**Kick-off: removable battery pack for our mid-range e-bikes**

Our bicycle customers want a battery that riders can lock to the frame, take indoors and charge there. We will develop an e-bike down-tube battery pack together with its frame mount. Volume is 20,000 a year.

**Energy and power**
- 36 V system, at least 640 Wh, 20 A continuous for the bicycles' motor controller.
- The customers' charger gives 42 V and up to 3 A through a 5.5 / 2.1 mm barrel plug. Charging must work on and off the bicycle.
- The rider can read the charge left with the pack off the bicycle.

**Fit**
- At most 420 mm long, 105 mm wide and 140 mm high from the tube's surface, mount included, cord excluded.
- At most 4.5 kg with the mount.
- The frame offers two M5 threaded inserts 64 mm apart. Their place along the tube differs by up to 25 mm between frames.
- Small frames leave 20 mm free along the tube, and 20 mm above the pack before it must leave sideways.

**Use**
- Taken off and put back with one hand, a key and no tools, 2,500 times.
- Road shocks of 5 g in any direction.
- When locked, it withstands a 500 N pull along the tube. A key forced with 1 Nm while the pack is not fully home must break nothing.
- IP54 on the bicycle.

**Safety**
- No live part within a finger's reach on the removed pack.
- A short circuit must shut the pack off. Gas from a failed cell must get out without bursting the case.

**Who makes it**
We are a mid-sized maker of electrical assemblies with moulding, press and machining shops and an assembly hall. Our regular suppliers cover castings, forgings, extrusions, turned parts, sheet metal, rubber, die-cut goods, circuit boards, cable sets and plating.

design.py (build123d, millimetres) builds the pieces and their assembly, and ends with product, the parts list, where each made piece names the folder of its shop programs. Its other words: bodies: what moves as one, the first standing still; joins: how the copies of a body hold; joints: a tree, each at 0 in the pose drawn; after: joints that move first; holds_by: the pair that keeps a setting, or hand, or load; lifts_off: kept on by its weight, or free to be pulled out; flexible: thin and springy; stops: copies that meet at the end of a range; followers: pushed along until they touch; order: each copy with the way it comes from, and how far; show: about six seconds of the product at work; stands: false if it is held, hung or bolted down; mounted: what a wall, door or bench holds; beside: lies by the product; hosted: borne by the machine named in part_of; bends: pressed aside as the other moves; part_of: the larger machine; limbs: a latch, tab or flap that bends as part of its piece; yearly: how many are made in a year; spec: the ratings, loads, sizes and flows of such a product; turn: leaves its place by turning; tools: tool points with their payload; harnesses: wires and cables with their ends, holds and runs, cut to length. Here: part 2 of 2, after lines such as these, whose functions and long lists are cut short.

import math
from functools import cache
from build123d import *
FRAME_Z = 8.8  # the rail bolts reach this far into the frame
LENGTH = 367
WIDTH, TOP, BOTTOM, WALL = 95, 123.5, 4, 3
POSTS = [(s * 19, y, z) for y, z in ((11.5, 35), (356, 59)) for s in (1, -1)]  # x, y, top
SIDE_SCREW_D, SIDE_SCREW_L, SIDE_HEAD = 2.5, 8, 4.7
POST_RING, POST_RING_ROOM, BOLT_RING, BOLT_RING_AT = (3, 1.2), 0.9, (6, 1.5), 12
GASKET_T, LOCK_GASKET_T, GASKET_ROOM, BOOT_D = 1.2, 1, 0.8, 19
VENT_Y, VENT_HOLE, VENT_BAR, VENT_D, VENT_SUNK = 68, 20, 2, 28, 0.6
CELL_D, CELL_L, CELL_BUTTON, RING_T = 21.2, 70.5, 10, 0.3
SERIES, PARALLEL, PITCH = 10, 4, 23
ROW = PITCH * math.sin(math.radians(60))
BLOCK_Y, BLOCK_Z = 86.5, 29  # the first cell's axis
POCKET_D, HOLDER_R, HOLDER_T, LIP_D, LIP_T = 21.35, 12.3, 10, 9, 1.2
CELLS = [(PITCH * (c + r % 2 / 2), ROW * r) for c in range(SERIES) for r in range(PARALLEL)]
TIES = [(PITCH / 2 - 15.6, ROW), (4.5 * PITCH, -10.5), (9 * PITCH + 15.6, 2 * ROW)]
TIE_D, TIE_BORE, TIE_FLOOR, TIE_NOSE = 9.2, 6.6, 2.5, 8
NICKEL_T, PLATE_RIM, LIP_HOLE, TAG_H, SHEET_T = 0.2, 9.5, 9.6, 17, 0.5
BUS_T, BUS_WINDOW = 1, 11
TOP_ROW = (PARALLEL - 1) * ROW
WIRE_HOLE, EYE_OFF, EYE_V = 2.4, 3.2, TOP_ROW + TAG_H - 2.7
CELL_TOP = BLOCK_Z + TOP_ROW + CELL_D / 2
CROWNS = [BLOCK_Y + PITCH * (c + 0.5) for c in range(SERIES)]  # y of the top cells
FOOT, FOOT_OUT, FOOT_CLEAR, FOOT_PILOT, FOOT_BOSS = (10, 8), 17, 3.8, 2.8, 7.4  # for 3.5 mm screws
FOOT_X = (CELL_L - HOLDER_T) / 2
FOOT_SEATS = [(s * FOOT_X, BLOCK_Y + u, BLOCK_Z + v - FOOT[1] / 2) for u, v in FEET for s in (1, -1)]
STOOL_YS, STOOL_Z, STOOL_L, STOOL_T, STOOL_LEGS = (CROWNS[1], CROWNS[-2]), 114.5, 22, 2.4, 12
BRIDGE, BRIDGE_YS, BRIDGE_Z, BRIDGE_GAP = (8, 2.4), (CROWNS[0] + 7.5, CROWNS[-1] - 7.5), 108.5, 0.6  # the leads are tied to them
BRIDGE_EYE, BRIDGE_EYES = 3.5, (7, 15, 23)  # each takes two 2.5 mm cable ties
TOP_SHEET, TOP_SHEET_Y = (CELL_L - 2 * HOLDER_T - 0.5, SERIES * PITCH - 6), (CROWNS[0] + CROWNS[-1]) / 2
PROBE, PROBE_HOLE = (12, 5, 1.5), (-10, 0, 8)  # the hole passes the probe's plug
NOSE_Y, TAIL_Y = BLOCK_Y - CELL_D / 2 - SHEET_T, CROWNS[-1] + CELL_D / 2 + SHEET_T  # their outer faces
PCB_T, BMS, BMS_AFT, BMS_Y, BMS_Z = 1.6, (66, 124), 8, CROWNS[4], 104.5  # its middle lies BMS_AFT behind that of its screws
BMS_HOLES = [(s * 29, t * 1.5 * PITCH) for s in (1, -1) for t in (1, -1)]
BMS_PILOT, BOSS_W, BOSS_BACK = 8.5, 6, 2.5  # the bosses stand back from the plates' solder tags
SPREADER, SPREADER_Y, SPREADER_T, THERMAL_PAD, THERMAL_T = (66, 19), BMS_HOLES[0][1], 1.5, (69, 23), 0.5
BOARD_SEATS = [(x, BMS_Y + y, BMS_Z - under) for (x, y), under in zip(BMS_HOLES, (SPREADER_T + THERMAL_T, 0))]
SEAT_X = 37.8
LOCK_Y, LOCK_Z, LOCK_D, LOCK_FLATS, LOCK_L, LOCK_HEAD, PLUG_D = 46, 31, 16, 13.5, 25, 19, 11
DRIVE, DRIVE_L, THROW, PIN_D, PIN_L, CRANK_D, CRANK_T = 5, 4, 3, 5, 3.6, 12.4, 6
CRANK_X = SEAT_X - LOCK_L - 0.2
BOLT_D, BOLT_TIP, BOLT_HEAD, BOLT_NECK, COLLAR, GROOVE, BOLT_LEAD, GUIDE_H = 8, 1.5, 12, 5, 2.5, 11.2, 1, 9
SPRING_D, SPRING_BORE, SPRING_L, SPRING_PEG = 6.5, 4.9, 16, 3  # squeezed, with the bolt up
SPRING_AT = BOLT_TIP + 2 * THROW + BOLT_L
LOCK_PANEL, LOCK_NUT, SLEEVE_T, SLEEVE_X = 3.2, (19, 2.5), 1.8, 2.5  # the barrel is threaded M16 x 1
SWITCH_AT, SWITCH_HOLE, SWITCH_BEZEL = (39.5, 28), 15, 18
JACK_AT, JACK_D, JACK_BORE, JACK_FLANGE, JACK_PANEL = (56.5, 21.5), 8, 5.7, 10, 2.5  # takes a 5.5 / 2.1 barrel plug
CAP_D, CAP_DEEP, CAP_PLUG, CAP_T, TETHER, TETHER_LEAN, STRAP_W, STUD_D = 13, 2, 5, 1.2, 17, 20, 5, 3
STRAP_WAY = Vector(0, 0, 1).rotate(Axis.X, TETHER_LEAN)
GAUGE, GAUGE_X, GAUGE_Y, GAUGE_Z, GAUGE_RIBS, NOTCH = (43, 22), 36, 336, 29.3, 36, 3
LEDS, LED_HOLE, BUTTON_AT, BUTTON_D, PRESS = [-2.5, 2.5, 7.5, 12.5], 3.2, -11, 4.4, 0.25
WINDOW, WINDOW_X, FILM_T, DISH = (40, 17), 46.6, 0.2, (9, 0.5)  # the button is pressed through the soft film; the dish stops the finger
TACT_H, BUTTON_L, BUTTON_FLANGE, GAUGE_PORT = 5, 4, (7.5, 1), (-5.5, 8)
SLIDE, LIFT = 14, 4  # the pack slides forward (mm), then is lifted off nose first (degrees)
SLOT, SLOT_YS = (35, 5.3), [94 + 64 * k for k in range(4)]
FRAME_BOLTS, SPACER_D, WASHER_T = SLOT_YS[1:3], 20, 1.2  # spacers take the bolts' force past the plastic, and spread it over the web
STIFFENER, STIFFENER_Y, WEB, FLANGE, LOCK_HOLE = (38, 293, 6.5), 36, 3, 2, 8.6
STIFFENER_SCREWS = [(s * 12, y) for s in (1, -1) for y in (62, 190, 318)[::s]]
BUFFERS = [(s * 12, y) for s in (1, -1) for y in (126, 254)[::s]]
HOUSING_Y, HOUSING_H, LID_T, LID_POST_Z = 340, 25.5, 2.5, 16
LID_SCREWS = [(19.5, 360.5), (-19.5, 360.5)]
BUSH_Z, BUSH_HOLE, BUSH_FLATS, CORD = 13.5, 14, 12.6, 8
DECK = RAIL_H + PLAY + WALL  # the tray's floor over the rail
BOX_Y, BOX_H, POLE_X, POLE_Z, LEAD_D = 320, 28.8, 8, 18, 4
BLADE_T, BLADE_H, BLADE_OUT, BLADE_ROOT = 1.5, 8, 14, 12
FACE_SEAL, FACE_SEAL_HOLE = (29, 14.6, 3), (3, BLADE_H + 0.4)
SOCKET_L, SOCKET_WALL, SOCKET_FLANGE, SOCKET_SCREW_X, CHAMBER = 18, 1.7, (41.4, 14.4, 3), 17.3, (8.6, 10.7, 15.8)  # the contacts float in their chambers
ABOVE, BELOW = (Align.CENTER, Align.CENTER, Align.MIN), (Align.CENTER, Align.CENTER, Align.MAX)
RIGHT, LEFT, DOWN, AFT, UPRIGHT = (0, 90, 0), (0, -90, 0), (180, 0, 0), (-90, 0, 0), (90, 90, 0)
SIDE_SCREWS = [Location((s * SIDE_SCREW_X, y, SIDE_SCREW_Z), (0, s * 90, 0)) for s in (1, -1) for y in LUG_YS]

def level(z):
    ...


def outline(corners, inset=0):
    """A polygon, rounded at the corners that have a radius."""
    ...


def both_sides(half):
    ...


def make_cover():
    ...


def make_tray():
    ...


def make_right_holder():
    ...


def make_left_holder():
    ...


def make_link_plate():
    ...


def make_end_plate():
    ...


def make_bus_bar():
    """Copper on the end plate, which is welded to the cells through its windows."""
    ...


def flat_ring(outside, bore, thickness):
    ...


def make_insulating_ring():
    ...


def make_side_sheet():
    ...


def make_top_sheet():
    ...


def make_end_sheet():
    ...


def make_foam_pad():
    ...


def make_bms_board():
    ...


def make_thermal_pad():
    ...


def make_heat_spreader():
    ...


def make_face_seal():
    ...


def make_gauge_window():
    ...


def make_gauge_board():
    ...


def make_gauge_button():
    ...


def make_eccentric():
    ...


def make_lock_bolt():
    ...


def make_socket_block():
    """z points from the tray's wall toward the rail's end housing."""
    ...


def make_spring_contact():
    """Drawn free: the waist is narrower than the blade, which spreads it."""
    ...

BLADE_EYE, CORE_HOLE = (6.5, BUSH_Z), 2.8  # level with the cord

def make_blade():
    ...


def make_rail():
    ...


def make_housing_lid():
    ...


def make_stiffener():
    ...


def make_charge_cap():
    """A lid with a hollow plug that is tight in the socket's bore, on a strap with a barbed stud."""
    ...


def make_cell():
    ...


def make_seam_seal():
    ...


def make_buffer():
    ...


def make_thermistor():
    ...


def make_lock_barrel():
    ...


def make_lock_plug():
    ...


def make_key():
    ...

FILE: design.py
def make_switch_body():
    r = SWITCH_HOLE / 2 - 0.15
    with BuildPart() as body:
        Cylinder(SWITCH_BEZEL / 2, 1.8, align=ABOVE)
        fillet(body.edges().group_by(Axis.Z)[-1], 0.9)
        Cylinder(r, 12, align=BELOW)
        with BuildSketch(Plane.XZ):  # sprung wings
            add(outline(both_sides([(r, -1.6), (r + 0.9, -2.9), (r - 0.2, -11)])))
        extrude(amount=1, both=True)
        Sphere(6.3, mode=Mode.SUBTRACT)
        with Locations((0, 3.5, -12), (0, -3.5, -12)):
            Box(4.8, 0.8, 7, align=BELOW)
    return body.part


def make_switch_rocker():
    with BuildPart() as rocker:
        with BuildSketch(Plane.YZ):
            add(outline([(-7, -4.3), (7, -1.9), (7, 4.2), (-0.3, 1.6), (-7, 1.6)]))
        extrude(amount=7, both=True)
        Sphere(6.1, mode=Mode.INTERSECT)
    return rocker.part


def make_switch_boot():
    """A clear cover whose lip lies under the bezel."""
    with BuildPart() as boot:
        with BuildSketch(Plane.XZ):
            add(outline([(0, 4.4), (BOOT_D / 2, 4.4, 3.2), (BOOT_D / 2, -1), (SWITCH_HOLE / 2, -1), (SWITCH_HOLE / 2, 0),
                         (SWITCH_BEZEL / 2, 0), (SWITCH_BEZEL / 2, 3.9, 2.7), (0, 3.9)]))
        revolve()
    return boot.part


def make_vent_patch():
    with BuildPart() as patch:
        Cylinder(VENT_D / 2, 0.3, align=ABOVE)
    return patch.part


def o_ring(bore, cord):
    with BuildPart() as ring:
        Torus((bore + cord) / 2, cord / 2)
    return ring.part


def make_tact_switch():
    with BuildPart() as body:
        Box(6, 6, 3.5, align=ABOVE)
        with GridLocations(0, 4.5, 1, 2):
            Box(9, 0.7, 0.3, align=ABOVE)
        with Locations((0, 0, 3.5)):
            Hole(1.85, 1.3)
    return body.part


def make_tact_plunger():
    with BuildPart() as plunger, Locations((0, 0, TACT_H)):
        Cylinder(1.75, 2.3, align=BELOW)
    return plunger.part


def make_charge_socket():
    with BuildPart() as jack:
        Cylinder(JACK_FLANGE / 2, 2, align=ABOVE)
        Cylinder(JACK_D / 2, 8, align=BELOW)
        Cylinder(3.25, 13, align=BELOW)
        Hole(JACK_BORE / 2, 7)
        Cylinder(1, 8, align=BELOW)
    return jack.part


def hex_nut(d, flats, high):
    with BuildPart() as nut:
        with BuildSketch():
            RegularPolygon(flats / 2, 6, major_radius=False, rotation=30)
            Circle(d / 2, mode=Mode.SUBTRACT)
        extrude(amount=high)
    return nut.part


def make_cable_bush():
    with BuildPart() as bush:
        Cylinder(BUSH_HOLE / 2 - 0.1, 3.1, align=BELOW)
        with Locations((0, 0, -3.1)):
            Cone(BUSH_HOLE / 2 - 0.9, BUSH_HOLE / 2 + 0.5, 7.7, align=BELOW)
        Box(20, BUSH_FLATS - 0.2, 30, mode=Mode.INTERSECT)
        with BuildSketch():
            Circle(8.5)
            Rectangle(17, 15, mode=Mode.INTERSECT)
        extrude(amount=7.2)
        Hole(CORD / 2)
    return bush.part


def make_controller_plug():
    with BuildPart() as plug:
        with BuildSketch(Plane.XZ):
            add(outline([(-8, 0), (5.5, 0), (8, 2.5), (8, 5.5), (5.5, 8), (-8, 8)]))
        extrude(amount=-16)
        with Locations(Plane.XZ.offset(-16)), Locations((3.6, 4), (-3.6, 4)):
            Hole(1.75, 8)
    return plug.part


def pan_screw(d, long, head, high):
    with BuildPart() as screw:
        Cylinder(head / 2, high, align=ABOVE)
        fillet(screw.edges().group_by(Axis.Z)[-1], head / 4)
        Cylinder(d / 2, long, align=BELOW)
        with BuildSketch(level(high)):
            RegularPolygon(0.3 * d, 6, major_radius=False)
        extrude(amount=-0.6 * high, mode=Mode.SUBTRACT)
    return screw.part


def flat_screw(d, long, head):
    with BuildPart() as screw:
        Cone(d / 2, head / 2, (head - d) / 2, align=BELOW)
        Cylinder(d / 2, long, align=BELOW)
        with BuildSketch():
            RegularPolygon(d / 3, 6, major_radius=False)
        extrude(amount=-0.4 * d, mode=Mode.SUBTRACT)
    return screw.part


# Places

def at(x=0, y=0, z=0):
    return [x, y, z + FRAME_Z]


def place(x=0, y=0, z=0, turn=(0, 0, 0)):
    return Location(at(x, y, z), turn)


PLUS = [1 if k // PARALLEL % 2 else -1 for k in range(len(CELLS))]  # the side of each cell's plus pole
PLATE_X = {1: CELL_L / 2, -1: -CELL_L / 2 - NICKEL_T}
PROBE_GROUP, PROBE_TURN, PLUG_Y = 5, 50, 430  # the probe lies on the shoulder of a cell under the power switches
TACT_X, BUTTON_Y = GAUGE_X + PCB_T, GAUGE_Y + BUTTON_AT

if __name__ == "__main__":
    cell, ring, link_plate, end_plate = make_cell(), make_insulating_ring(), make_link_plate(), make_end_plate()
    screw, long_screw = (pan_screw(2.9, long, 5.5, 2.4) for long in (9.5, 13))
    cell_places = [place(-s * CELL_L / 2, BLOCK_Y + u, BLOCK_Z + v, (0, s * 90, 0)) for s, (u, v) in zip(PLUS, CELLS)]
    sheet_xs = (CELL_L / 2 + LIP_T, -CELL_L / 2 - LIP_T - SHEET_T)
    assembly = Compound(children=[
        place() * make_cover(),  # Cover-1
        place() * make_tray(),  # Tray-1
        place() * make_seam_seal(),  # Seam seal-1
        *[place(x, y, z - POST_RING_ROOM / 2) * o_ring(*POST_RING) for x, y, z in POSTS],  # Post O-ring
        place(0, VENT_Y, DECK - WALL + VENT_SUNK, DOWN) * make_vent_patch(),  # Vent patch-1
        *[place(x, y, z - WALL, DOWN) * long_screw for x, y, z in POSTS],  # Case screw
        *[place() * spot * flat_screw(SIDE_SCREW_D, SIDE_SCREW_L, SIDE_HEAD) for spot in SIDE_SCREWS],  # Side screw
        place(0, BLOCK_Y, BLOCK_Z) * make_left_holder(),  # Left holder-1
        place(0, BLOCK_Y, BLOCK_Z) * make_right_holder(),  # Right holder-1
        *[spot * cell for spot in cell_places],  # Cell
        *[spot * Pos(0, 0, CELL_L - RING_T) * ring for spot in cell_places],  # Insulating ring
        *[place(PLATE_X[(-1) ** c], BLOCK_Y + c * PITCH, BLOCK_Z, UPRIGHT) * link_plate for c in range(SERIES - 1)],  # Link plate
        *[place(PLATE_X[-1], BLOCK_Y + c * PITCH, BLOCK_Z, UPRIGHT) * end_plate for c in (0, SERIES - 1)],  # End plate
        *[place(PLATE_X[-1] - BUS_T, BLOCK_Y + c * PITCH, BLOCK_Z, UPRIGHT) * make_bus_bar() for c in (0, SERIES - 1)],  # Bus bar
        *[place(x, BLOCK_Y, BLOCK_Z, UPRIGHT) * make_side_sheet() for x in sheet_xs],  # Side sheet
        place(0, TOP_SHEET_Y, CELL_TOP) * make_top_sheet(),  # Top sheet-1
        *[place(0, y, BLOCK_Z + v, AFT) * make_end_sheet() for y, v in ((NOSE_Y, ROW), (TAIL_Y - SHEET_T, 2 * ROW))],  # End sheet
        *[place(s * FOOT_X, y, STOOL_Z - 0.1) * make_foam_pad() for s in (1, -1) for y in STOOL_YS],  # Foam pad
        place(0, CROWNS[PROBE_GROUP], BLOCK_Z + TOP_ROW, (PROBE_TURN, 0, 0)) * Pos(0, 0, CELL_D / 2) * make_thermistor(),  # Thermistor-1
        place(0, BMS_Y, BMS_Z) * make_bms_board(),  # BMS board-1
        place(0, BMS_Y + SPREADER_Y, BMS_Z - THERMAL_T) * make_thermal_pad(),  # Thermal pad-1
        place(0, BMS_Y + SPREADER_Y, BMS_Z - THERMAL_T - SPREADER_T) * make_heat_spreader(),  # Heat spreader-1
        *[place(x, y, z + FOOT[1]) * pan_screw(3.5, 19, 6.6, 2.9) for x, y, z in FOOT_SEATS],  # Foot screw
        *[place(TIE_FLOOR, BLOCK_Y + u, BLOCK_Z + v, RIGHT) * screw for u, v in TIES],  # Holder screw
        *[place(x, BMS_Y + y, BMS_Z + PCB_T) * screw for x, y in BMS_HOLES],  # Board screw
        place(SEAT_X, LOCK_Y, LOCK_Z, RIGHT) * make_lock_barrel(),  # Lock barrel-1
        place(SEAT_X, LOCK_Y, LOCK_Z, RIGHT) * make_lock_plug(),  # Lock plug-1
        place(SEAT_X, LOCK_Y, LOCK_Z, LEFT) * flat_ring(LOCK_HEAD, LOCK_D, LOCK_GASKET_T),  # Lock gasket-1
        place(CRANK_X, LOCK_Y, LOCK_Z, LEFT) * make_eccentric(),  # Eccentric-1
        place(0, LOCK_Y, BOLT_TIP + 2 * THROW) * make_lock_bolt(),  # Lock bolt-1
        place(0, LOCK_Y, BOLT_TIP + 2 * THROW + BOLT_RING_AT) * o_ring(*BOLT_RING),  # Bolt O-ring-1
        place(0, LOCK_Y, SPRING_AT) * flat_ring(SPRING_D, SPRING_BORE, SPRING_L),  # Lock spring-1
        place(SEAT_X - LOCK_PANEL, LOCK_Y, LOCK_Z, LEFT) * hex_nut(LOCK_D, *LOCK_NUT),  # Lock nut-1
        *[Pos(s * 15, PLUG_Y + 55, 0) * make_key() for s in (1, -1)],  # Key
        place(-SEAT_X, *SWITCH_AT, LEFT) * make_switch_body(),  # Switch body-1
        place(-SEAT_X, *SWITCH_AT, LEFT) * make_switch_rocker(),  # Switch rocker-1
        place(-SEAT_X, *SWITCH_AT, LEFT) * make_switch_boot(),  # Switch boot-1
        place(-SEAT_X, *JACK_AT, LEFT) * make_charge_socket(),  # Charge socket-1
        place(-SEAT_X, *JACK_AT, RIGHT) * flat_ring(JACK_FLANGE + 1, JACK_D, GASKET_T),  # Socket gasket-1
        place(JACK_PANEL - SEAT_X, *JACK_AT, RIGHT) * hex_nut(JACK_D, 13, 4),  # Socket nut-1
        place(-SEAT_X, *JACK_AT, LEFT) * Rot(Z=-TETHER_LEAN) * make_charge_cap(),  # Charge cap-1
        place(GAUGE_X, GAUGE_Y, GAUGE_Z, UPRIGHT) * make_gauge_board(),  # Gauge board-1
        place(TACT_X, BUTTON_Y, GAUGE_Z, UPRIGHT) * Rot(Z=90) * make_tact_switch(),  # Tact switch-1
        place(TACT_X, BUTTON_Y, GAUGE_Z, UPRIGHT) * make_tact_plunger(),  # Tact plunger-1
        place(TACT_X + TACT_H, BUTTON_Y, GAUGE_Z, UPRIGHT) * make_gauge_button(),  # Gauge button-1
        place(WINDOW_X, GAUGE_Y, GAUGE_Z, UPRIGHT) * make_gauge_window(),  # Gauge window-1
        place(0, BOX_Y, POLE_Z, AFT) * make_socket_block(),  # Socket block-1
        *[place(s * POLE_X, BOX_Y + 0.05, POLE_Z) * make_spring_contact() for s in (-1, 1)],  # Spring contact
        *[place(s * SOCKET_SCREW_X, BOX_Y + SOCKET_FLANGE[2], POLE_Z, AFT) * screw for s in (1, -1)],  # Block screw
        place() * make_rail(),  # Rail-1
        place(0, STIFFENER_Y, WALL) * make_stiffener(),  # Stiffener-1
        *[place(x, y, 0, DOWN) * flat_screw(3, 6, 6.72) for x, y in STIFFENER_SCREWS],  # Stiffener screw
        *[place(x, y, WALL + WEB) * make_buffer() for x, y in BUFFERS],  # Buffer
        *[place(s * POLE_X - BLADE_T / 2, HOUSING_Y, 0, UPRIGHT) * make_blade() for s in (-1, 1)],  # Contact blade
        place(0, HOUSING_Y - FACE_SEAL[2], POLE_Z, AFT) * make_face_seal(),  # Face seal-1
        place(0, LENGTH, BUSH_Z, AFT) * make_cable_bush(),  # Cable bush-1
        Pos(0, PLUG_Y, 0) * make_controller_plug(),  # Controller plug-1
        place(0, 0, HOUSING_H) * make_housing_lid(),  # Housing lid-1
        *[place(x, y, LID_POST_Z - LID_T, DOWN) * screw for x, y in LID_SCREWS],  # Lid screw
        *[place(0, y) * flat_ring(SPACER_D, SLOT[1], WALL) for y in FRAME_BOLTS],  # Spacer
        *[place(0, y, WALL + WEB) * flat_ring(SPACER_D, SLOT[1], WASHER_T) for y in FRAME_BOLTS],  # Washer
        *[place(0, y, WALL + WEB + WASHER_T) * pan_screw(5, 16, 9.5, 2.75) for y in FRAME_BOLTS],  # Rail bolt
    ])


def copies(name, count):
    return [f"{name}-{k + 1}" for k in range(count)]


def put(names, way, travel):
    return {"put": [names] if isinstance(names, str) else names, "from": way, "travel": travel}


X, Y, Z, NX, NY, NZ = [1, 0, 0], [0, 1, 0], [0, 0, 1], [-1, 0, 0], [0, -1, 0], [0, 0, -1]
cells, rings, links = copies("Cell", len(CELLS)), copies("Insulating ring", len(CELLS)), copies("Link plate", SERIES - 1)
plates = ["End plate-1", *links, "End plate-2"]
cell_block = [*cells, *rings, *plates, *copies("Bus bar", 2), "Left holder-1", "Right holder-1", *copies("Holder screw", 3), *copies("Side sheet", 2),
              "Top sheet-1", *copies("End sheet", 2), *copies("Foam pad", 4), "Thermistor-1",
              "BMS board-1", "Thermal pad-1", "Heat spreader-1", *copies("Board screw", 4)]
SHELL = {"material": "PC-ABS V0", "finish": "black plastic"}
NYLON = {"material": "PA6-GF30 V0", "finish": "black plastic"}
FIBRE = {"material": "vulcanised fibre", "finish": "#3d5a4c plastic"}
SPONGE = {"material": "closed-cell EPDM foam", "finish": "black rubber", "grams": 0.03}
LOCK = "key cylinder M16 x 1 x 25 with nut, 180 deg, sealed plug, square drive, 2 keys"
SWITCH = "round rocker switch, hole 15, on-off, gold contacts for dry circuits, 0.4 VA"
TACT = "tactile switch 6 x 6 x 5, surface mount, 1.6 N"

# Wiring

MAIN, CHARGE, SIGNAL, CORE = "2.5 mm2 silicone", "0.75 mm2 silicone", "AWG26 silicone", "AWG12 PTFE"
CHARGE_D, SIGNAL_D = 2.2, 1.1
AMPS, CHARGE_AMPS, POLES = 20, 3, ((-1, "plus"), (1, "minus"))
TAG_X, SIDE_X, SHEET_Z, BOARD_Z = CELL_L / 2, CELL_L / 2 + LIP_T + SHEET_T, CELL_TOP + SHEET_T, BMS_Z + PCB_T  # faces that wires lie on
INNER_LANE, OUTER_LANE = ((a + b) / 2 for a, b in zip(BRIDGE_EYES, BRIDGE_EYES[1:]))
EYE_Z, LAP_Z = BLOCK_Z + EYE_V, SHEET_Z + 2  # wires pass through the end tags, and are lapped on the link plates' tags
SIDE_Y, SIDE_Z, TAPE_PITCH = 90, 56, 70  # the charge leads run along the right flank, under the cover's ribs
PROBE_TAIL = Vector(0, CROWNS[PROBE_GROUP], BLOCK_Z + TOP_ROW) + Vector(-PROBE[0] / 2, 0, (CELL_D + PROBE[2]) / 2).rotate(Axis.X, PROBE_TURN)
BOARD_ON, BLOCK_IN = "Board screw-1", "Foot screw-1"  # the steps after which the block's and the tray's leads are fastened

# For each link plate but the first: where its sense wire leaves the bundle (x, ahead of its tag), and the lengths up to there and on to the tag
SENSE_WAYS = [(16, 10, 29, 25), (16, 33, 29, 40), (21, 10, 46.5, 19), (21, 10, 69.5, 19), (21, 33, 23, 36), (21, 10, 46, 19), (21, 33, 46, 40), (21, 10, 46, 19)]


def port(ref, after, **more):
    return {"board": "BMS board-1", "ref": ref, "after": after, **more}


def solder(copy, point, out, **more):
    return {"on": copy, "by": "solder", "at": at(*point), "out": out, **more}


def stuck(copy, point, along, by="tape", **more):
    """Tape is polyimide; glue is a bead of neutral-cure silicone."""
    return {"by": by, "on": copy, "at": at(*point), "along": along, **more}


def tie(x, y, z, after=BLOCK_IN, along=Y):
    """A 2.5 mm cable tie through two eyes of a bridge."""
    return {"tie": "Right holder-1" if x > 0 else "Left holder-1", "at": at(x, y, z), "along": along, "after": after}


def run(*steps, **more):
    """Ends and holds in turn; between them the free length, and the points that the fitter leads it through."""
    return {"via": [at(*step) if isinstance(step, tuple) else step for step in steps], **more}


def sense_harness():
    """A wire to each plate, counted from the plus end. The bundle parts ahead of its plug, and runs aft under the board on both sides."""
    ends = {"plug": port("J1", "Side sheet-1"),  # plugged once the battery leads are on
            "tag0": solder("Bus bar-1", (-TAG_X, CROWNS[0] + EYE_OFF, EYE_Z), X), "tag10": solder("Bus bar-2", (-TAG_X, CROWNS[-1] - EYE_OFF, EYE_Z), X)}
    holds = {"neck": stuck("Top sheet-1", (0, 116, SHEET_Z + 2.3), Y)}
    runs, last = [run("plug", 18, "neck")], {1: "neck", -1: "neck"}
    for k, plate in enumerate(links, 1):
        s, y, branch = (1 if k % 2 else -1), BLOCK_Y + k * PITCH, 40
        if k > 1:
            x, ahead, trunk, branch = SENSE_WAYS[k - 2]
            holds[f"tape{k}"] = stuck("Top sheet-1", (s * x, y - ahead, SHEET_Z + 1.2), Y)
            runs.append(run(last[s], trunk, f"tape{k}"))
            last[s] = f"tape{k}"
        behind_boss = any(abs(y - seat[1]) < BOSS_W for seat in BOARD_SEATS)
        ends[f"tag{k}"] = solder(plate, (s * (TAG_X - 0.6), y, LAP_Z), NY) if behind_boss else solder(plate, (s * TAG_X, y, LAP_Z), [-s, 0, 0])
        runs.append(run(last[s], branch, f"tag{k}"))
    runs += [run("neck", 45, (-22, CROWNS[0] + EYE_OFF, SHEET_Z + 0.7), "tag0", dressed=True), run(last[-1], 74, (-24, 290, SHEET_Z + 0.6), "tag10")]
    colours = ["red", *["white"] * (SERIES - 1), "black"]
    return {"name": "Sense", "after": links[0], "ends": ends, "holds": holds, "runs": runs,
            "wires": [[f"CELL{SERIES - k}", f"plug.{k + 1}", f"tag{k}.1", f"{SIGNAL} {colour}", 0.05] for k, colour in enumerate(colours)]}


def battery_lead(pole, net, colour, pad, past, bead, lengths):
    """Soldered to its bar on the bench, so that the heat stays off the cells; tied under the bridge, and fixed to the board ahead of its pad."""
    end, s = (0, -1) if pole == "plus" else (1, 1)
    bar = f"Bus bar-{end + 1}"
    return {"name": f"Battery {pole}", "after": bar,
            "ends": {"bar": solder(bar, (-TAG_X, CROWNS[-end] + s * EYE_OFF, EYE_Z), [1, s * 0.2, 0]), "pad": pad},
            "holds": {"tie": tie(-OUTER_LANE, BRIDGE_YS[end], BRIDGE_Z - BRIDGE[1] - LEAD_D / 2, BOARD_ON, [-s * 0.2, 1, 0]),
                      "bead": stuck("BMS board-1", bead, Y, "glue", after=BOARD_ON)},
            "runs": [run("bar", 21.8, "tie"), run("tie", lengths[0], *past, "bead", dressed=True), run("bead", lengths[1], "pad")],
            "wires": [[net, "bar.1", "pad.1", f"{MAIN} {colour}", AMPS]]}


HARNESSES = [
    sense_harness(),
    {"name": "Probe", "after": "Top sheet-1",
     "ends": {"probe": {"on": "Thermistor-1", "by": "lead", "at": at(*PROBE_TAIL), "out": NX, "row": Y, "pitch": 0.8}, "plug": port("J3", BOARD_ON)},
     "holds": {name: stuck("Top sheet-1", (PROBE_HOLE[0], y, SHEET_Z + 0.8), Y) for name, y in (("hole", 186), ("edge", 134))},
     "runs": [run("probe", 23, (PROBE_HOLE[0], TOP_SHEET_Y, SHEET_Z), "hole", 52, "edge", 28, (-17, 125, 104), "plug")],
     "wires": [[net, f"probe.{k}", f"plug.{k}", "AWG28 PTFE black", 0.001] for k, net in enumerate(("TS1", "GND"), 1)]},
    battery_lead("plus", "VBAT", "red", port("J6", BOARD_ON, out=[0, -1, 0.7]), [(-15.3, 131, 111), (-16, 150, 111)], (-16, 168, BOARD_Z + 3), (64, 41)),
    battery_lead("minus", "GND", "blue", port("J7", BOARD_ON, out=[-0.7, 0.7, 1]), [(-18, 266, 110)], (-19, 241, BOARD_Z + 4.6), (58, 50)),
    {"name": "Output", "after": "@socket",  # its plug is soldered on and sleeved after the leads have passed the wall
     "ends": {"plus": solder("Spring contact-1", (-POLE_X, BOX_Y, POLE_Z), NY), "minus": solder("Spring contact-2", (POLE_X, BOX_Y, POLE_Z), NY),
              "plug": port("J8", BLOCK_IN, fitted_in_place=True)},
     "holds": {"tape": stuck("End sheet-2", (0, TAIL_Y + 4, 72), Z, after=BLOCK_IN), "tie": tie(-2, BRIDGE_YS[1], BRIDGE_Z + LEAD_D / 2)},
     "runs": [*[run(end, 71, (s * 17, 307, 28), (s * 14, 320, 46), "tape", dressed=True) for s, end in POLES],  # bowed outward, clear of the lowest cell
              run("tape", 54, "tie", 16.8, "plug")],
     "wires": [["PACKN", "plug.1", "minus.1", f"{MAIN} black", AMPS], ["PACKP", "plug.2", "plus.1", f"{MAIN} red", AMPS]]},
    {"name": "Charge", "after": "Socket nut-1",  # soldered and sleeved in the open tray, as its plug passes neither hole nor nut; the centre pin is plus
     "ends": {"socket": solder("Charge socket-1", (13 - SEAT_X, *JACK_AT), X, row=Y, pitch=4), "plug": port("J4", BLOCK_IN)},
     "holds": {"nose": stuck("End sheet-1", (10, NOSE_Y - CHARGE_D, SIDE_Z), X, after=BLOCK_IN),
               **{f"side{k}": stuck("Side sheet-1", (SIDE_X + CHARGE_D, SIDE_Y + k * TAPE_PITCH, SIDE_Z), Y, after=BLOCK_IN) for k in range(4)},
               "tail": stuck("End sheet-2", (INNER_LANE, TAIL_Y + CHARGE_D, 84), Z, after=BLOCK_IN),
               "tie": tie(INNER_LANE, BRIDGE_YS[1], BRIDGE_Z + CHARGE_D)},
     "runs": [run("socket", 59, (-13, 62, 27), (-3, 71, 49), "nose", 46, (35, 72, SIDE_Z), "side0", TAPE_PITCH, "side1", TAPE_PITCH, "side2",
                  TAPE_PITCH, "side3", 61, (39, 316, 61), (27, 322, 68), "tail", 41, "tie", 30, "plug")],
     "wires": [["CHARGE", "socket.1", "plug.2", f"{CHARGE} red", CHARGE_AMPS], ["PACKN", "socket.2", "plug.1", f"{CHARGE} black", CHARGE_AMPS]]},
    {"name": "Switch", "after": "@switch",  # soldered and sleeved on the bench; its plug passes the switch's hole
     "ends": {"switch": solder("Switch body-1", (19 - SEAT_X, *SWITCH_AT), X, row=Y, pitch=7), "plug": port("J2", BLOCK_IN)},
     "holds": {"nose": stuck("End sheet-1", (-14, NOSE_Y - SIGNAL_D, 64), Z, after=BLOCK_IN), "tie": tie(OUTER_LANE, BRIDGE_YS[0], BRIDGE_Z + SIGNAL_D)},
     "runs": [run("switch", 57, (-15, 48, 37), "nose", 72, (6, 84, 99), "tie", 27, "plug", cover="twisted")],
     "wires": [[net, f"switch.{k}", f"plug.{k}", f"{SIGNAL} white", 0.001] for k, net in enumerate(("GND", "ROCKER"), 1)]},
    {"name": "Gauge", "after": "@gauge",
     "ends": {"gauge": {"board": "Gauge board-1", "ref": "J1", "out": NX}, "plug": port("J5", BLOCK_IN)},
     "holds": {"bead": stuck("Tray-1", (24, GAUGE_Y + GAUGE_PORT[0], BOX_H + WALL + SIGNAL_D), X, "glue"),
               "tail": stuck("End sheet-2", (OUTER_LANE, TAIL_Y + SIGNAL_D, 56), Z, after=BLOCK_IN),
               "tie": tie(OUTER_LANE, BRIDGE_YS[1], BRIDGE_Z + SIGNAL_D)},
     "runs": [run("gauge", 15, "bead", 33, "tail", 68, (OUTER_LANE, TAIL_Y + 1, 95), "tie", 36, "plug", cover="twisted")],
     "wires": [["GAUGE>VBAT", "plug.1", "gauge.1", f"{SIGNAL} red", 0.02], ["PACKN>GND", "plug.2", "gauge.2", f"{SIGNAL} black", 0.02]]},
    {"name": "Rail cord", "after": "Contact blade-1",  # drawn in through the bush's hole, soldered to the blades, and drawn back as they go into their slots
     "ends": {**{end: solder(f"Contact blade-{k}", (s * (POLE_X - BLADE_T / 2), HOUSING_Y + BLADE_EYE[0], BUSH_Z), [-s, 0.5, 0])
                 for k, (s, end) in enumerate(POLES, 1)},
              "jacket": {"by": "strip", "at": at(0, LENGTH - 11, BUSH_Z), "along": Y},
              "plug": {"on": "Controller plug-1", "drawn": "Controller plug-1", "by": "XT60", "at": [0, PLUG_Y, CORD / 2], "out": NY}},
     "holds": {"bush": {"by": "Cable bush-1", "at": at(0, LENGTH - 2, BUSH_Z), "along": Y, "after": "Cable bush-1"}},
     "runs": [*[run(end, 12, "jacket") for _, end in POLES], run("jacket", 9, "bush", 68.5, "plug")],
     "wires": [["PACKP", "jacket.2", "plus.1", f"{CORE} red", AMPS], ["PACKN", "jacket.1", "minus.1", f"{CORE} black", AMPS]],
     "cables": [{"kind": f"2x{CORE} cable", "d": CORD, "from": "jacket", "to": "plug", "amps": AMPS}]},  # comes with its plug: red on pin 2, black on 1
]

product = {
    "name": "E-bike down-tube battery pack, 36 V 20 Ah",
    "yearly": 20000,
    "pieces": {
        "Cover": {"folder": "cover", **SHELL},
        "Tray": {"folder": "tray", **SHELL},
        "Left holder": {"folder": "left_holder", **SHELL},
        "Right holder": {"folder": "right_holder", **SHELL},
        "Insulating ring": {"folder": "insulating_ring", **FIBRE},
        "Link plate": {"folder": "link_plate", "material": "nickel alloy 200", "finish": "nickel"},
        "End plate": {"folder": "end_plate", "material": "nickel alloy 200", "finish": "nickel"},
        "Bus bar": {"folder": "bus_bar", "material": "copper ETP", "finish": "tin"},
        "Side sheet": {"folder": "side_sheet", **FIBRE},
        "Top sheet": {"folder": "top_sheet", **FIBRE},
        "End sheet": {"folder": "end_sheet", **FIBRE},
        "Foam pad": {"folder": "foam_pad", "material": "foam", "finish": "light grey plastic"},  # closed-cell EVA
        "BMS board": {"folder": "bms_board", "material": "FR4", "finish": "green plastic"},
        "Thermal pad": {"folder": "thermal_pad", "material": "silicone", "finish": "grey rubber"},  # ceramic-filled, on glass cloth
        "Heat spreader": {"folder": "heat_spreader", "material": "aluminium 5052-H32", "finish": "aluminium"},
        "Eccentric": {"folder": "eccentric", "material": "zinc", "finish": "zinc"},
        "Lock bolt": {"folder": "lock_bolt", "material": "stainless steel 303", "finish": "stainless steel"},
        "Charge cap": {"folder": "charge_cap", "material": "rubber EPDM", "finish": "black rubber"},
        "Gauge board": {"folder": "gauge_board", "material": "FR4", "finish": "green plastic"},
        "Gauge button": {"folder": "gauge_button", **SHELL},
        "Gauge window": {"folder": "gauge_window", "material": "PVC", "finish": "clear", "flexible": True},  # plasticised outdoor film
        "Socket block": {"folder": "socket_block", **NYLON},
        "Spring contact": {"folder": "spring_contact", "material": "phosphor bronze", "finish": "silver", "flexible": True},
        "Rail": {"folder": "rail", **NYLON},
        "Stiffener": {"folder": "stiffener", "material": "aluminium 6063-T6", "finish": "aluminium"},
        "Contact blade": {"folder": "contact_blade", "material": "brass C260", "finish": "silver"},
        "Housing lid": {"folder": "housing_lid", **NYLON},
        "Face seal": {"folder": "face_seal", "material": "foam", "finish": "black rubber"},  # closed-cell EPDM
        "Seam seal": {"bought": "sponge sealing strip 1.6 x 3.2, cut to length and joined", **SPONGE, "grams": 1.5},

        "Buffer": {"bought": "push-in rubber bumper 8 x 5, hole 4, panel 3, 50 Shore A", "material": "rubber EPDM", "finish": "black rubber", "grams": 0.4},
        "Cell": {"bought": "lithium cell 21700 3.6 V 5 Ah", "material": "nickel-plated steel can", "finish": "#6fbf2a plastic", "grams": 68.2},
        "Thermistor": {"bought": "NTC thermistor 10k, flat probe on leads", "material": "epoxy", "finish": "black plastic", "grams": 0.15},
        "Lock barrel": {"bought": LOCK, "material": "zinc die-cast", "finish": "chrome", "grams": 17,
                        "threads": [{"male": True, "d": LOCK_D, "pitch": 1, "from": [0, 0, 0], "to": [0, 0, -LOCK_L]}]},
        "Lock nut": {"bought": LOCK, "material": "zinc steel", "finish": "zinc steel", "grams": 2.2,
                     "threads": [{"male": False, "d": LOCK_D, "pitch": 1, "from": [0, 0, 0], "to": [0, 0, LOCK_NUT[1]]}]},
        "Lock plug": {"bought": LOCK, "material": "zinc die-cast", "finish": "chrome", "grams": 14},
        "Lock spring": {"bought": "compression spring, wire 0.8, outside 6.5, 29 long, 10 active coils", "material": "stainless steel",
                        "finish": "stainless steel", "grams": 0.9},  # drawn as a plain sleeve
        "Key": {"bought": "cut key for the cylinder", "material": "brass, nickel-plated", "finish": "nickel", "grams": 7},
        "Switch body": {"bought": SWITCH, "material": "pa6", "finish": "black plastic", "grams": 2.5},
        "Switch rocker": {"bought": SWITCH, "material": "pc", "finish": "black plastic", "grams": 0.6},
        "Switch boot": {"bought": "clear boot for a round rocker switch, bezel 18", "material": "silicone", "finish": "clear", "grams": 0.4},
        "Lock gasket": {"bought": "rubber sealing washer 16 x 19 x 1", "material": "rubber EPDM", "finish": "black rubber", "grams": 0.1},
        "Socket gasket": {"bought": "foam sealing washer 8 x 11 x 1.2", **SPONGE},
        "Post O-ring": {"bought": "ORING 3x1.2"},
        "Bolt O-ring": {"bought": "ORING 6x1.5"},
        "Vent patch": {"bought": "self-adhesive venting and burst membrane, 28 round, opens at 0.3 bar", "material": "PTFE", "finish": "white plastic", "grams": 0.15},
        "Tact switch": {"bought": TACT, "material": "pa6", "finish": "black plastic", "grams": 0.25},
        "Tact plunger": {"bought": TACT, "material": "pom", "finish": "grey plastic", "grams": 0.03},
        "Charge socket": {"bought": "JACK 5.5x2.1"},
        "Socket nut": {"bought": "ISO4035 M8x1"},
        "Cable bush": {"bought": "strain relief bushing, hole 14 x 12.6, round cord 8", "material": "pa6", "finish": "black plastic", "grams": 2.1},
        "Controller plug": {"bought": "two-pole DC cable plug 60 V 30 A", "material": "pa6", "finish": "yellow plastic", "grams": 4},
        "Case screw": {"bought": "TAPPING 2.9x13"},
        "Foot screw": {"bought": "TAPPING 3.5x19"},
        "Side screw": {"bought": "countersunk thread-forming screw for plastics 2.5 x 8, sealing coat under the head",
                       "material": "stainless steel", "finish": "blackened steel", "grams": 0.3,
                       "threads": [{"male": True, "d": SIDE_SCREW_D, "pitch": -1.1, "from": [0, 0, -1.1], "to": [0, 0, -SIDE_SCREW_L]}]},
        **{f"{use} screw": {"bought": "TAPPING 2.9x9.5"} for use in ("Holder", "Board", "Block", "Lid")},
        "Stiffener screw": {"bought": "ISO10642 M3x6"},  # set with thread-locker
        "Spacer": {"bought": "spacer ring 5.3 x 20 x 3", "material": "stainless steel", "finish": "stainless steel", "grams": 6.9},
        "Washer": {"bought": "large or penny washer M5, 20 x 1.2, zinc steel", "material": "zinc steel", "finish": "zinc steel", "grams": 2.8},
        "Rail bolt": {"bought": "ISO7380 M5x16", "hosted": True},  # set with thread-locker
    },
    "bodies": {
        "rail": ["Rail-1"],
        "pack": ["Tray-1", "Cover-1", "Seam seal-1", *copies("Case screw", 4), *copies("Side screw", 6), *cell_block,
                 *copies("Post O-ring", 4), "Vent patch-1", "Lock gasket-1", "Socket gasket-1", "Switch boot-1",
                 "Lock barrel-1", "Lock nut-1", "Lock spring-1", *copies("Foot screw", 4), "Switch body-1", "Charge socket-1", "Socket nut-1", "Charge cap-1",
                 "Gauge board-1", "Tact switch-1", "Gauge window-1", "Socket block-1", *copies("Spring contact", 2), *copies("Block screw", 2)],
        "plug": ["Lock plug-1", "Eccentric-1"],
        "bolt": ["Lock bolt-1", "Bolt O-ring-1"],
        "rocker": ["Switch rocker-1"],
        "button": ["Gauge button-1"],
        "plunger": ["Tact plunger-1"],
    },
    "joins": [
        *[[ring, cell, "glue"] for ring, cell in zip(rings, cells)],
        *[[plates[k // PARALLEL + end], cell, "weld"] for k, cell in enumerate(cells) for end in (0, 1)],  # spot welds, both electrodes from outside
        ["Side sheet-1", "Right holder-1", "glue"], ["Side sheet-2", "Left holder-1", "glue"],
        *[[f"Bus bar-{k}", f"End plate-{k}", "solder"] for k in (1, 2)],  # sweated face to face, before they go on the cells
        *[["Top sheet-1", cell, "glue"] for cell in cells[PARALLEL - 1 :: PARALLEL]],
        *[[f"End sheet-{k}", cell, "glue"] for k, outer in enumerate((cells[:PARALLEL:2], cells[1 - PARALLEL :: 2]), 1) for cell in outer],
        *[[f"Foam pad-{k}", f"{side} holder-1", "glue"] for k, side in enumerate(("Right", "Right", "Left", "Left"), 1)],
        ["Thermistor-1", f"Cell-{PARALLEL * (PROBE_GROUP + 1)}", "glue"],
        ["Eccentric-1", "Lock plug-1", "press"],  # the taper square carries the torque, and the bolt's neck keeps it on
        ["Lock spring-1", "Cover-1", "press"],
        ["Switch body-1", "Tray-1", "snap"], ["Charge cap-1", "Tray-1", "snap"], ["Cable bush-1", "Rail-1", "snap"],
        ["Tact switch-1", "Gauge board-1", "solder"], ["Gauge window-1", "Tray-1", "glue"], ["Vent patch-1", "Tray-1", "glue"],
        ["Face seal-1", "Rail-1", "glue"], *[[buffer, "Stiffener-1", "snap"] for buffer in copies("Buffer", 4)],
    ],
    "joints": [
        {"name": "release", "type": "turn-slide", "on": "rail", "moves": "pack", "at": at(0, LENGTH, BOTTOM), "axis": NY, "about": NX,
         "range": {"slide": [0, SLIDE], "turn": [0, LIFT]}, "after": {"release.slide": SLIDE}, "lifts_off": True, "holds_by": "hand"},
        {"name": "key", "type": "hinge", "on": "pack", "moves": "plug", "at": at(SEAT_X, LOCK_Y, LOCK_Z), "axis": X, "range": [0, 180]},
        {"name": "bolt", "type": "slide", "on": "pack", "moves": "bolt", "at": at(0, LOCK_Y, DECK), "axis": NZ, "range": [0, 2 * THROW]},  # pin and guides have silicone grease
        {"name": "switch", "type": "hinge", "on": "pack", "moves": "rocker", "at": at(-SEAT_X, *SWITCH_AT), "axis": NZ, "range": [0, 20]},
        {"name": "button", "type": "slide", "on": "pack", "moves": "button", "at": at(WINDOW_X, BUTTON_Y, GAUGE_Z), "axis": NX, "range": [0, PRESS]},
        {"name": "dome", "type": "slide", "on": "pack", "moves": "plunger", "at": at(TACT_X, BUTTON_Y, GAUGE_Z), "axis": NX, "range": [0, PRESS]},
    ],
    "stops": [{"joint": "release.slide", "at": 0, "between": ["Tray-1", "Rail-1"]}, {"joint": "release.slide", "at": SLIDE, "between": ["Tray-1", "Rail-1"]}],
    "followers": [{"joint": "bolt", "between": ["Lock bolt-1", "Eccentric-1"], "toward": 1},  # the spring keeps the bolt's head on the pin
                  {"joint": "dome", "between": ["Tact plunger-1", "Gauge button-1"], "toward": -1}],  # the button has 0.4 of play behind the wall
    "limbs": [{"name": "cap", "of": "Charge cap-1", "box": [[-10, -7, -CAP_PLUG], [TETHER - 6, 7, 4]],
               "at": at(*Vector(-SEAT_X - CAP_DEEP - CAP_T / 2, *JACK_AT) + STRAP_WAY * (TETHER - 6)), "axis": [0, STRAP_WAY.Z, -STRAP_WAY.Y], "range": [0, 130]}],
    "bends": [*[[f"Spring contact-{k}", f"Contact blade-{k}"] for k in (1, 2)], *[[buffer, "Tray-1"] for buffer in copies("Buffer", 4)]],
    "harnesses": HARNESSES,
    "order": [  # the tray's leads lie over its ends while the block goes in, and are plugged, tied and taped before the cover
        {"group": "block", "steps": [
            {"put": cells},  # in a jig
            *[put([ring for ring, plus in zip(rings, PLUS) if plus == s], [s, 0, 0], 10) for s in (1, -1)],
            put("Thermistor-1", Z, 15), put("Top sheet-1", Z, 10),
            put("Left holder-1", NX, 45), put("Right holder-1", X, 45), put(copies("Holder screw", 3), X, 50),
            *[{"group": f"end {k}", "steps": [{"put": [f"End plate-{k}"]}, put(f"Bus bar-{k}", NX, 10)]} for k in (1, 2)],
            put("@end 1", NX, 10), put("@end 2", NX, 10), put(links[1::2], NX, 10), put(links[::2], X, 10),
            put("Heat spreader-1", Z, 15), put("Thermal pad-1", Z, 15), put("BMS board-1", Z, 15), put(copies("Board screw", 4), Z, 15),
            put("Side sheet-1", X, 10), put("Side sheet-2", NX, 10), put("End sheet-1", NY, 10), put("End sheet-2", Y, 10), put(copies("Foam pad", 4), Z, 15)]},
        {"group": "cover", "steps": [{"put": ["Cover-1"]}, put("Seam seal-1", NZ, 45), put("Lock spring-1", NZ, 45)]},
        {"group": "lock", "steps": [{"put": ["Lock barrel-1", "Lock plug-1"]}, put("Lock gasket-1", NX, 35), put("Eccentric-1", NX, 10)]},
        {"group": "bolt", "steps": [{"put": ["Lock bolt-1"]}, put("Bolt O-ring-1", NZ, 20)]},
        {"group": "switch", "steps": [{"put": ["Switch body-1", "Switch rocker-1"]}, put("Switch boot-1", NX, 10)]},  # stretched over the bezel
        {"group": "jack", "steps": [{"put": ["Charge socket-1"]}, put("Socket gasket-1", X, 15)]},
        {"group": "gauge", "steps": [{"put": ["Gauge board-1"]}, put(["Tact switch-1", "Tact plunger-1"], X, 10)]},
        {"group": "socket", "steps": [{"put": ["Socket block-1"]}, put(copies("Spring contact", 2), NY, 20)]},
        {"group": "mount", "steps": [
            {"put": ["Rail-1"]}, put("Stiffener-1", Z, 20), put(copies("Stiffener screw", 6), NZ, 10), put(copies("Buffer", 4), Z, 15),
            put("Controller plug-1", Y, 20), put(copies("Contact blade", 2), Z, 30), put("Cable bush-1", Y, 20),  # the bush is closed round the soldered cord
            put("Face seal-1", NY, 25), put("Housing lid-1", Z, 20), put(copies("Lid screw", 2), NZ, 30),
            put(copies("Spacer", 2), NZ, 10), put(copies("Washer", 2), Z, 20), put(copies("Rail bolt", 2), Z, 30)]},
        {"put": ["Tray-1"]}, put("Vent patch-1", NZ, 15), put("@bolt", Z, 50),
        {"put": ["Lock nut-1"], "path": [[-2, 0, 0], [0, 0, 35]]}, put("@lock", X, 50),  # the barrel passes through its nut
        put("@jack", NX, 25), put("Socket nut-1", X, 12), put("Charge cap-1", NX, 15), put("@switch", NX, 30),
        {"put": ["Gauge button-1"], "path": [[-6, 0, 0], [0, 0, 30]]}, put("@gauge", Z, 30), put("Gauge window-1", X, 10),
        put("@socket", Y, 60), put(copies("Block screw", 2), Y, 65),
        put("@block", Z, 50), put(copies("Foot screw", 4), Z, 100), put(copies("Post O-ring", 4), Z, 20), put("@cover", Z, 110),
        put(copies("Case screw", 4), NZ, 70), put(copies("Side screw", 6)[:3], X, 15), put(copies("Side screw", 6)[3:], NX, 15),
        {"put": ["@mount"], "path": [[0, SLIDE, 0], [0, 0, -40]]},
        put(copies("Key", 2), Z, 10),
    ],
    "show": [
        {"move": {"release.slide": SLIDE}, "seconds": 0.6}, {"move": {"release.turn": LIFT}, "seconds": 0.6},
        {"move": {"release.turn": 0}, "seconds": 0.6}, {"move": {"release.slide": 0}, "seconds": 0.6}, {"move": {"key": 180}, "seconds": 1.2},
        {"move": {"switch": 20}, "seconds": 0.4}, {"move": {"button": PRESS}, "seconds": 0.3}, {"light": True, "seconds": 1},
        {"move": {"button": 0}, "seconds": 0.2}, {"light": False, "seconds": 0.1}, {"move": {"cap": 90}, "seconds": 0.6},
    ],
    "stands": False,
    "mounted": ["Rail-1", *copies("Spacer", 2), *copies("Rail bolt", 2)],
    "beside": copies("Key", 2),
    "part_of": "electric bicycle",
    "spec": {"volts": 36, "amps": 20, "ka": 0.6, "ip": 54, "grams": 3950,
             "mates": [["Cell-1", "cell 21700"], ["Left holder-1", "cell holder 21700"], ["Right holder-1", "cell holder 21700"], ["Stiffener-1", "holes 64"]],
             "swap": {"pull": NY, "grip": "Cover-1", "release": "key", "live": False, "tools": False}},
}
